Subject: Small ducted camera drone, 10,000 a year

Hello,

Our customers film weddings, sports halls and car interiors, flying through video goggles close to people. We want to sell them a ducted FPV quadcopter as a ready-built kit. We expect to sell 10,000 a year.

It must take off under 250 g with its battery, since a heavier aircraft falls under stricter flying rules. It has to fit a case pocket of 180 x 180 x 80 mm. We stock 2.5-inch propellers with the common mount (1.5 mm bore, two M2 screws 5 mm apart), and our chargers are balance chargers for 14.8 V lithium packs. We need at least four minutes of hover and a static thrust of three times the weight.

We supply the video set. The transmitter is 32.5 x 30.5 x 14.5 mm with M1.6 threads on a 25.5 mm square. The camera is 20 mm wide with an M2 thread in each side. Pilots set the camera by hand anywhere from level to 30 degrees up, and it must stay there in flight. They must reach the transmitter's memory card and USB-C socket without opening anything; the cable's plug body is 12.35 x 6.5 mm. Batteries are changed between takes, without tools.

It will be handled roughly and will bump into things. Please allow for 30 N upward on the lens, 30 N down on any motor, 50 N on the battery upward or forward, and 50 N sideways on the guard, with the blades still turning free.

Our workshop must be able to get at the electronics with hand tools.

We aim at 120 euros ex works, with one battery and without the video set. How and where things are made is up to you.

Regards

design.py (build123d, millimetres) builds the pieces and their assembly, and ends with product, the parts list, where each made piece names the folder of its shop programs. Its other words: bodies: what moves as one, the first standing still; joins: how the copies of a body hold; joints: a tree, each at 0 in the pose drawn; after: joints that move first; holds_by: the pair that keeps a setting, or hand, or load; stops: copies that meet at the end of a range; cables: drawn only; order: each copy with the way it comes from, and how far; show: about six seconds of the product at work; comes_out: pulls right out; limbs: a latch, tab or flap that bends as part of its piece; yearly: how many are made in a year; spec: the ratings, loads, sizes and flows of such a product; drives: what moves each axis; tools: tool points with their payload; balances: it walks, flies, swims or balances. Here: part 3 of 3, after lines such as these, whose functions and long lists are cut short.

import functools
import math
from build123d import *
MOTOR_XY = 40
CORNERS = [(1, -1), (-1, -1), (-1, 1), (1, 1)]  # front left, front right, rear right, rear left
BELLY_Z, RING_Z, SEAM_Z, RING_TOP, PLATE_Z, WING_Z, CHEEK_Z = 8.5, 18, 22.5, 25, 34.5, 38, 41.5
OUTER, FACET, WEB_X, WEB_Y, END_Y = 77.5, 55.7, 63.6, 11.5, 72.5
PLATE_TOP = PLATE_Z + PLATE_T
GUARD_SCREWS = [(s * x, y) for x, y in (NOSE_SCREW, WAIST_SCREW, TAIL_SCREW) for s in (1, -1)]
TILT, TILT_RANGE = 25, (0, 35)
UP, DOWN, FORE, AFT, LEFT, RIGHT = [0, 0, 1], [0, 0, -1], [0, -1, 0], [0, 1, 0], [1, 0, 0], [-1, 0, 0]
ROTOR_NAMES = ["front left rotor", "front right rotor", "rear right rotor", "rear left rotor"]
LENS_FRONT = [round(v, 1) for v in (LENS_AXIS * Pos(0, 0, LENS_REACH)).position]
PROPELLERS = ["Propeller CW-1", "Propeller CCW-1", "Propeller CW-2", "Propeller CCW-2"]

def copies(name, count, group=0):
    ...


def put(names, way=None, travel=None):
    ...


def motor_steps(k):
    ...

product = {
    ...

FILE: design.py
    "order": [
        *[step for k in range(4) for step in motor_steps(k)],
        {"group": "board", "steps": [put("Control board-1"), put(copies("Board grommet", 4), DOWN, 9), put(copies("Stack spacer", 4), DOWN, 12)]},
        {"group": "saddle", "steps": [put("Saddle-1"), put(["Shell insert-3", "Shell insert-4"], DOWN, 6), put(copies("Foam pad", 4), UP, 6)]},
        {"group": "camera", "steps": [put(["Camera-1", "Camera lens-1"]), put("Lens hood-1", [0, -math.cos(math.radians(TILT)), math.sin(math.radians(TILT))], 10)]},
        {"group": "contacts", "steps": [put("Contact board-1"), put("Pack plug-1", AFT, 5)]},
        {"group": "cage", "steps": [put("Camera cage-1"), put(["Shell insert-1", "Shell insert-2"], DOWN, 6), put(copies("Contact insert", 2), AFT, 20), put("Camera damper-1", LEFT, 8), put("Camera damper-2", RIGHT, 8),
                                    put("@camera", FORE, 25), put("Pivot spacer-1", LEFT, 6), put("Pivot spacer-2", RIGHT, 6), put("Camera screw-1", LEFT, 9), put("Camera screw-2", RIGHT, 9), put("Standoff-1", UP, 8),
                                    put("Standoff screw-1", LEFT, 9), put("Standoff screw-2", RIGHT, 9), put("@contacts", UP, 18), put(copies("Contact screw", 2), AFT, 20), put("Capacitor-1", DOWN, 8)]},
        {"group": "guard", "steps": [put("Guard-1"), put(copies("Deck insert", len(GUARD_SCREWS)), UP, 12), put(copies("Side insert", 2), DOWN, 8)]},
        {"group": "belly", "steps": [put("Belly tub-1"), put("Receiver-1", UP, 18), put("Service board-1", UP, 10), put(copies("Service screw", 2), UP, 14)]},
        {"group": "pack", "steps": [put("Pack base-1"), *[put(name, UP, 12) for name in copies("Cell", 4)], put("Pack module-1", UP, 8), put("Pack socket-1", UP, 14), put("Pack cover-1", UP, 20)]},
        put("Motor plate-1"), *[put(f"@motor {n}", DOWN, 8) for n in (1, 2, 3, 4)], put(copies("Motor screw", 16), UP, 8),
        put("@cage", UP, 30), put("@saddle", UP, 20), put(copies("Shell screw", 4), DOWN, 25),
        put("@board", DOWN, 12), put("Video unit-1", DOWN, 12), put(copies("Stack screw", 4), UP, 35),  # the harnesses are plugged in before the video unit covers their sockets
        put(copies("Lead cover", 4), DOWN, 8),  # after all leads are soldered: the board is now fast, and its edge pads lie open all round
        put("@guard", DOWN, 45), put(copies("Nose screw", 2), UP, 25), put(copies("Waist screw", 2), UP, 25),
        put("Antenna-1", UP, 22), put("Tail cover-1", UP, 22), put(copies("Tail screw", 2), UP, 25),
        put("@belly", DOWN, 28), put(copies("Side screw", 2), DOWN, 25), put(copies("Belly screw", 4), DOWN, 14),
        put(PROPELLERS, DOWN, 28), put(copies("Propeller screw", 8), DOWN, 28), put("@pack", AFT, 125),
    ],
    "show": [
        {"move": {"tilt": -20}, "seconds": 0.7},
        {"move": {"tilt": 5}, "seconds": 0.7},
        {"move": {name: 2 * 360 * sx * sy for name, (sx, sy) in zip(ROTOR_NAMES, CORNERS)}, "seconds": 1.4},
        {"move": {name: 14 * 360 * sx * sy for name, (sx, sy) in zip(ROTOR_NAMES, CORNERS)}, "seconds": 3.4, "steady": True},
    ],
    "spec": {"size": [155, 160, 70], "grams": 245, "volts": 14.8, "loads": [  # a finger on the lens and on a motor, a hand on the pack and on a ring
        {"on": "Camera-1", "newtons": 30, "way": UP, "at": LENS_FRONT}, {"on": "Motor plate-1", "newtons": 30, "way": DOWN, "at": [MOTOR_XY, -MOTOR_XY, PLATE_TOP]},
        {"on": "Pack cover-1", "newtons": 50, "way": UP}, {"on": "Pack cover-1", "newtons": 50, "way": FORE}, {"on": "Guard-1", "newtons": 50, "way": RIGHT, "at": [OUTER, -MOTOR_XY, SEAM_Z]}]},
}
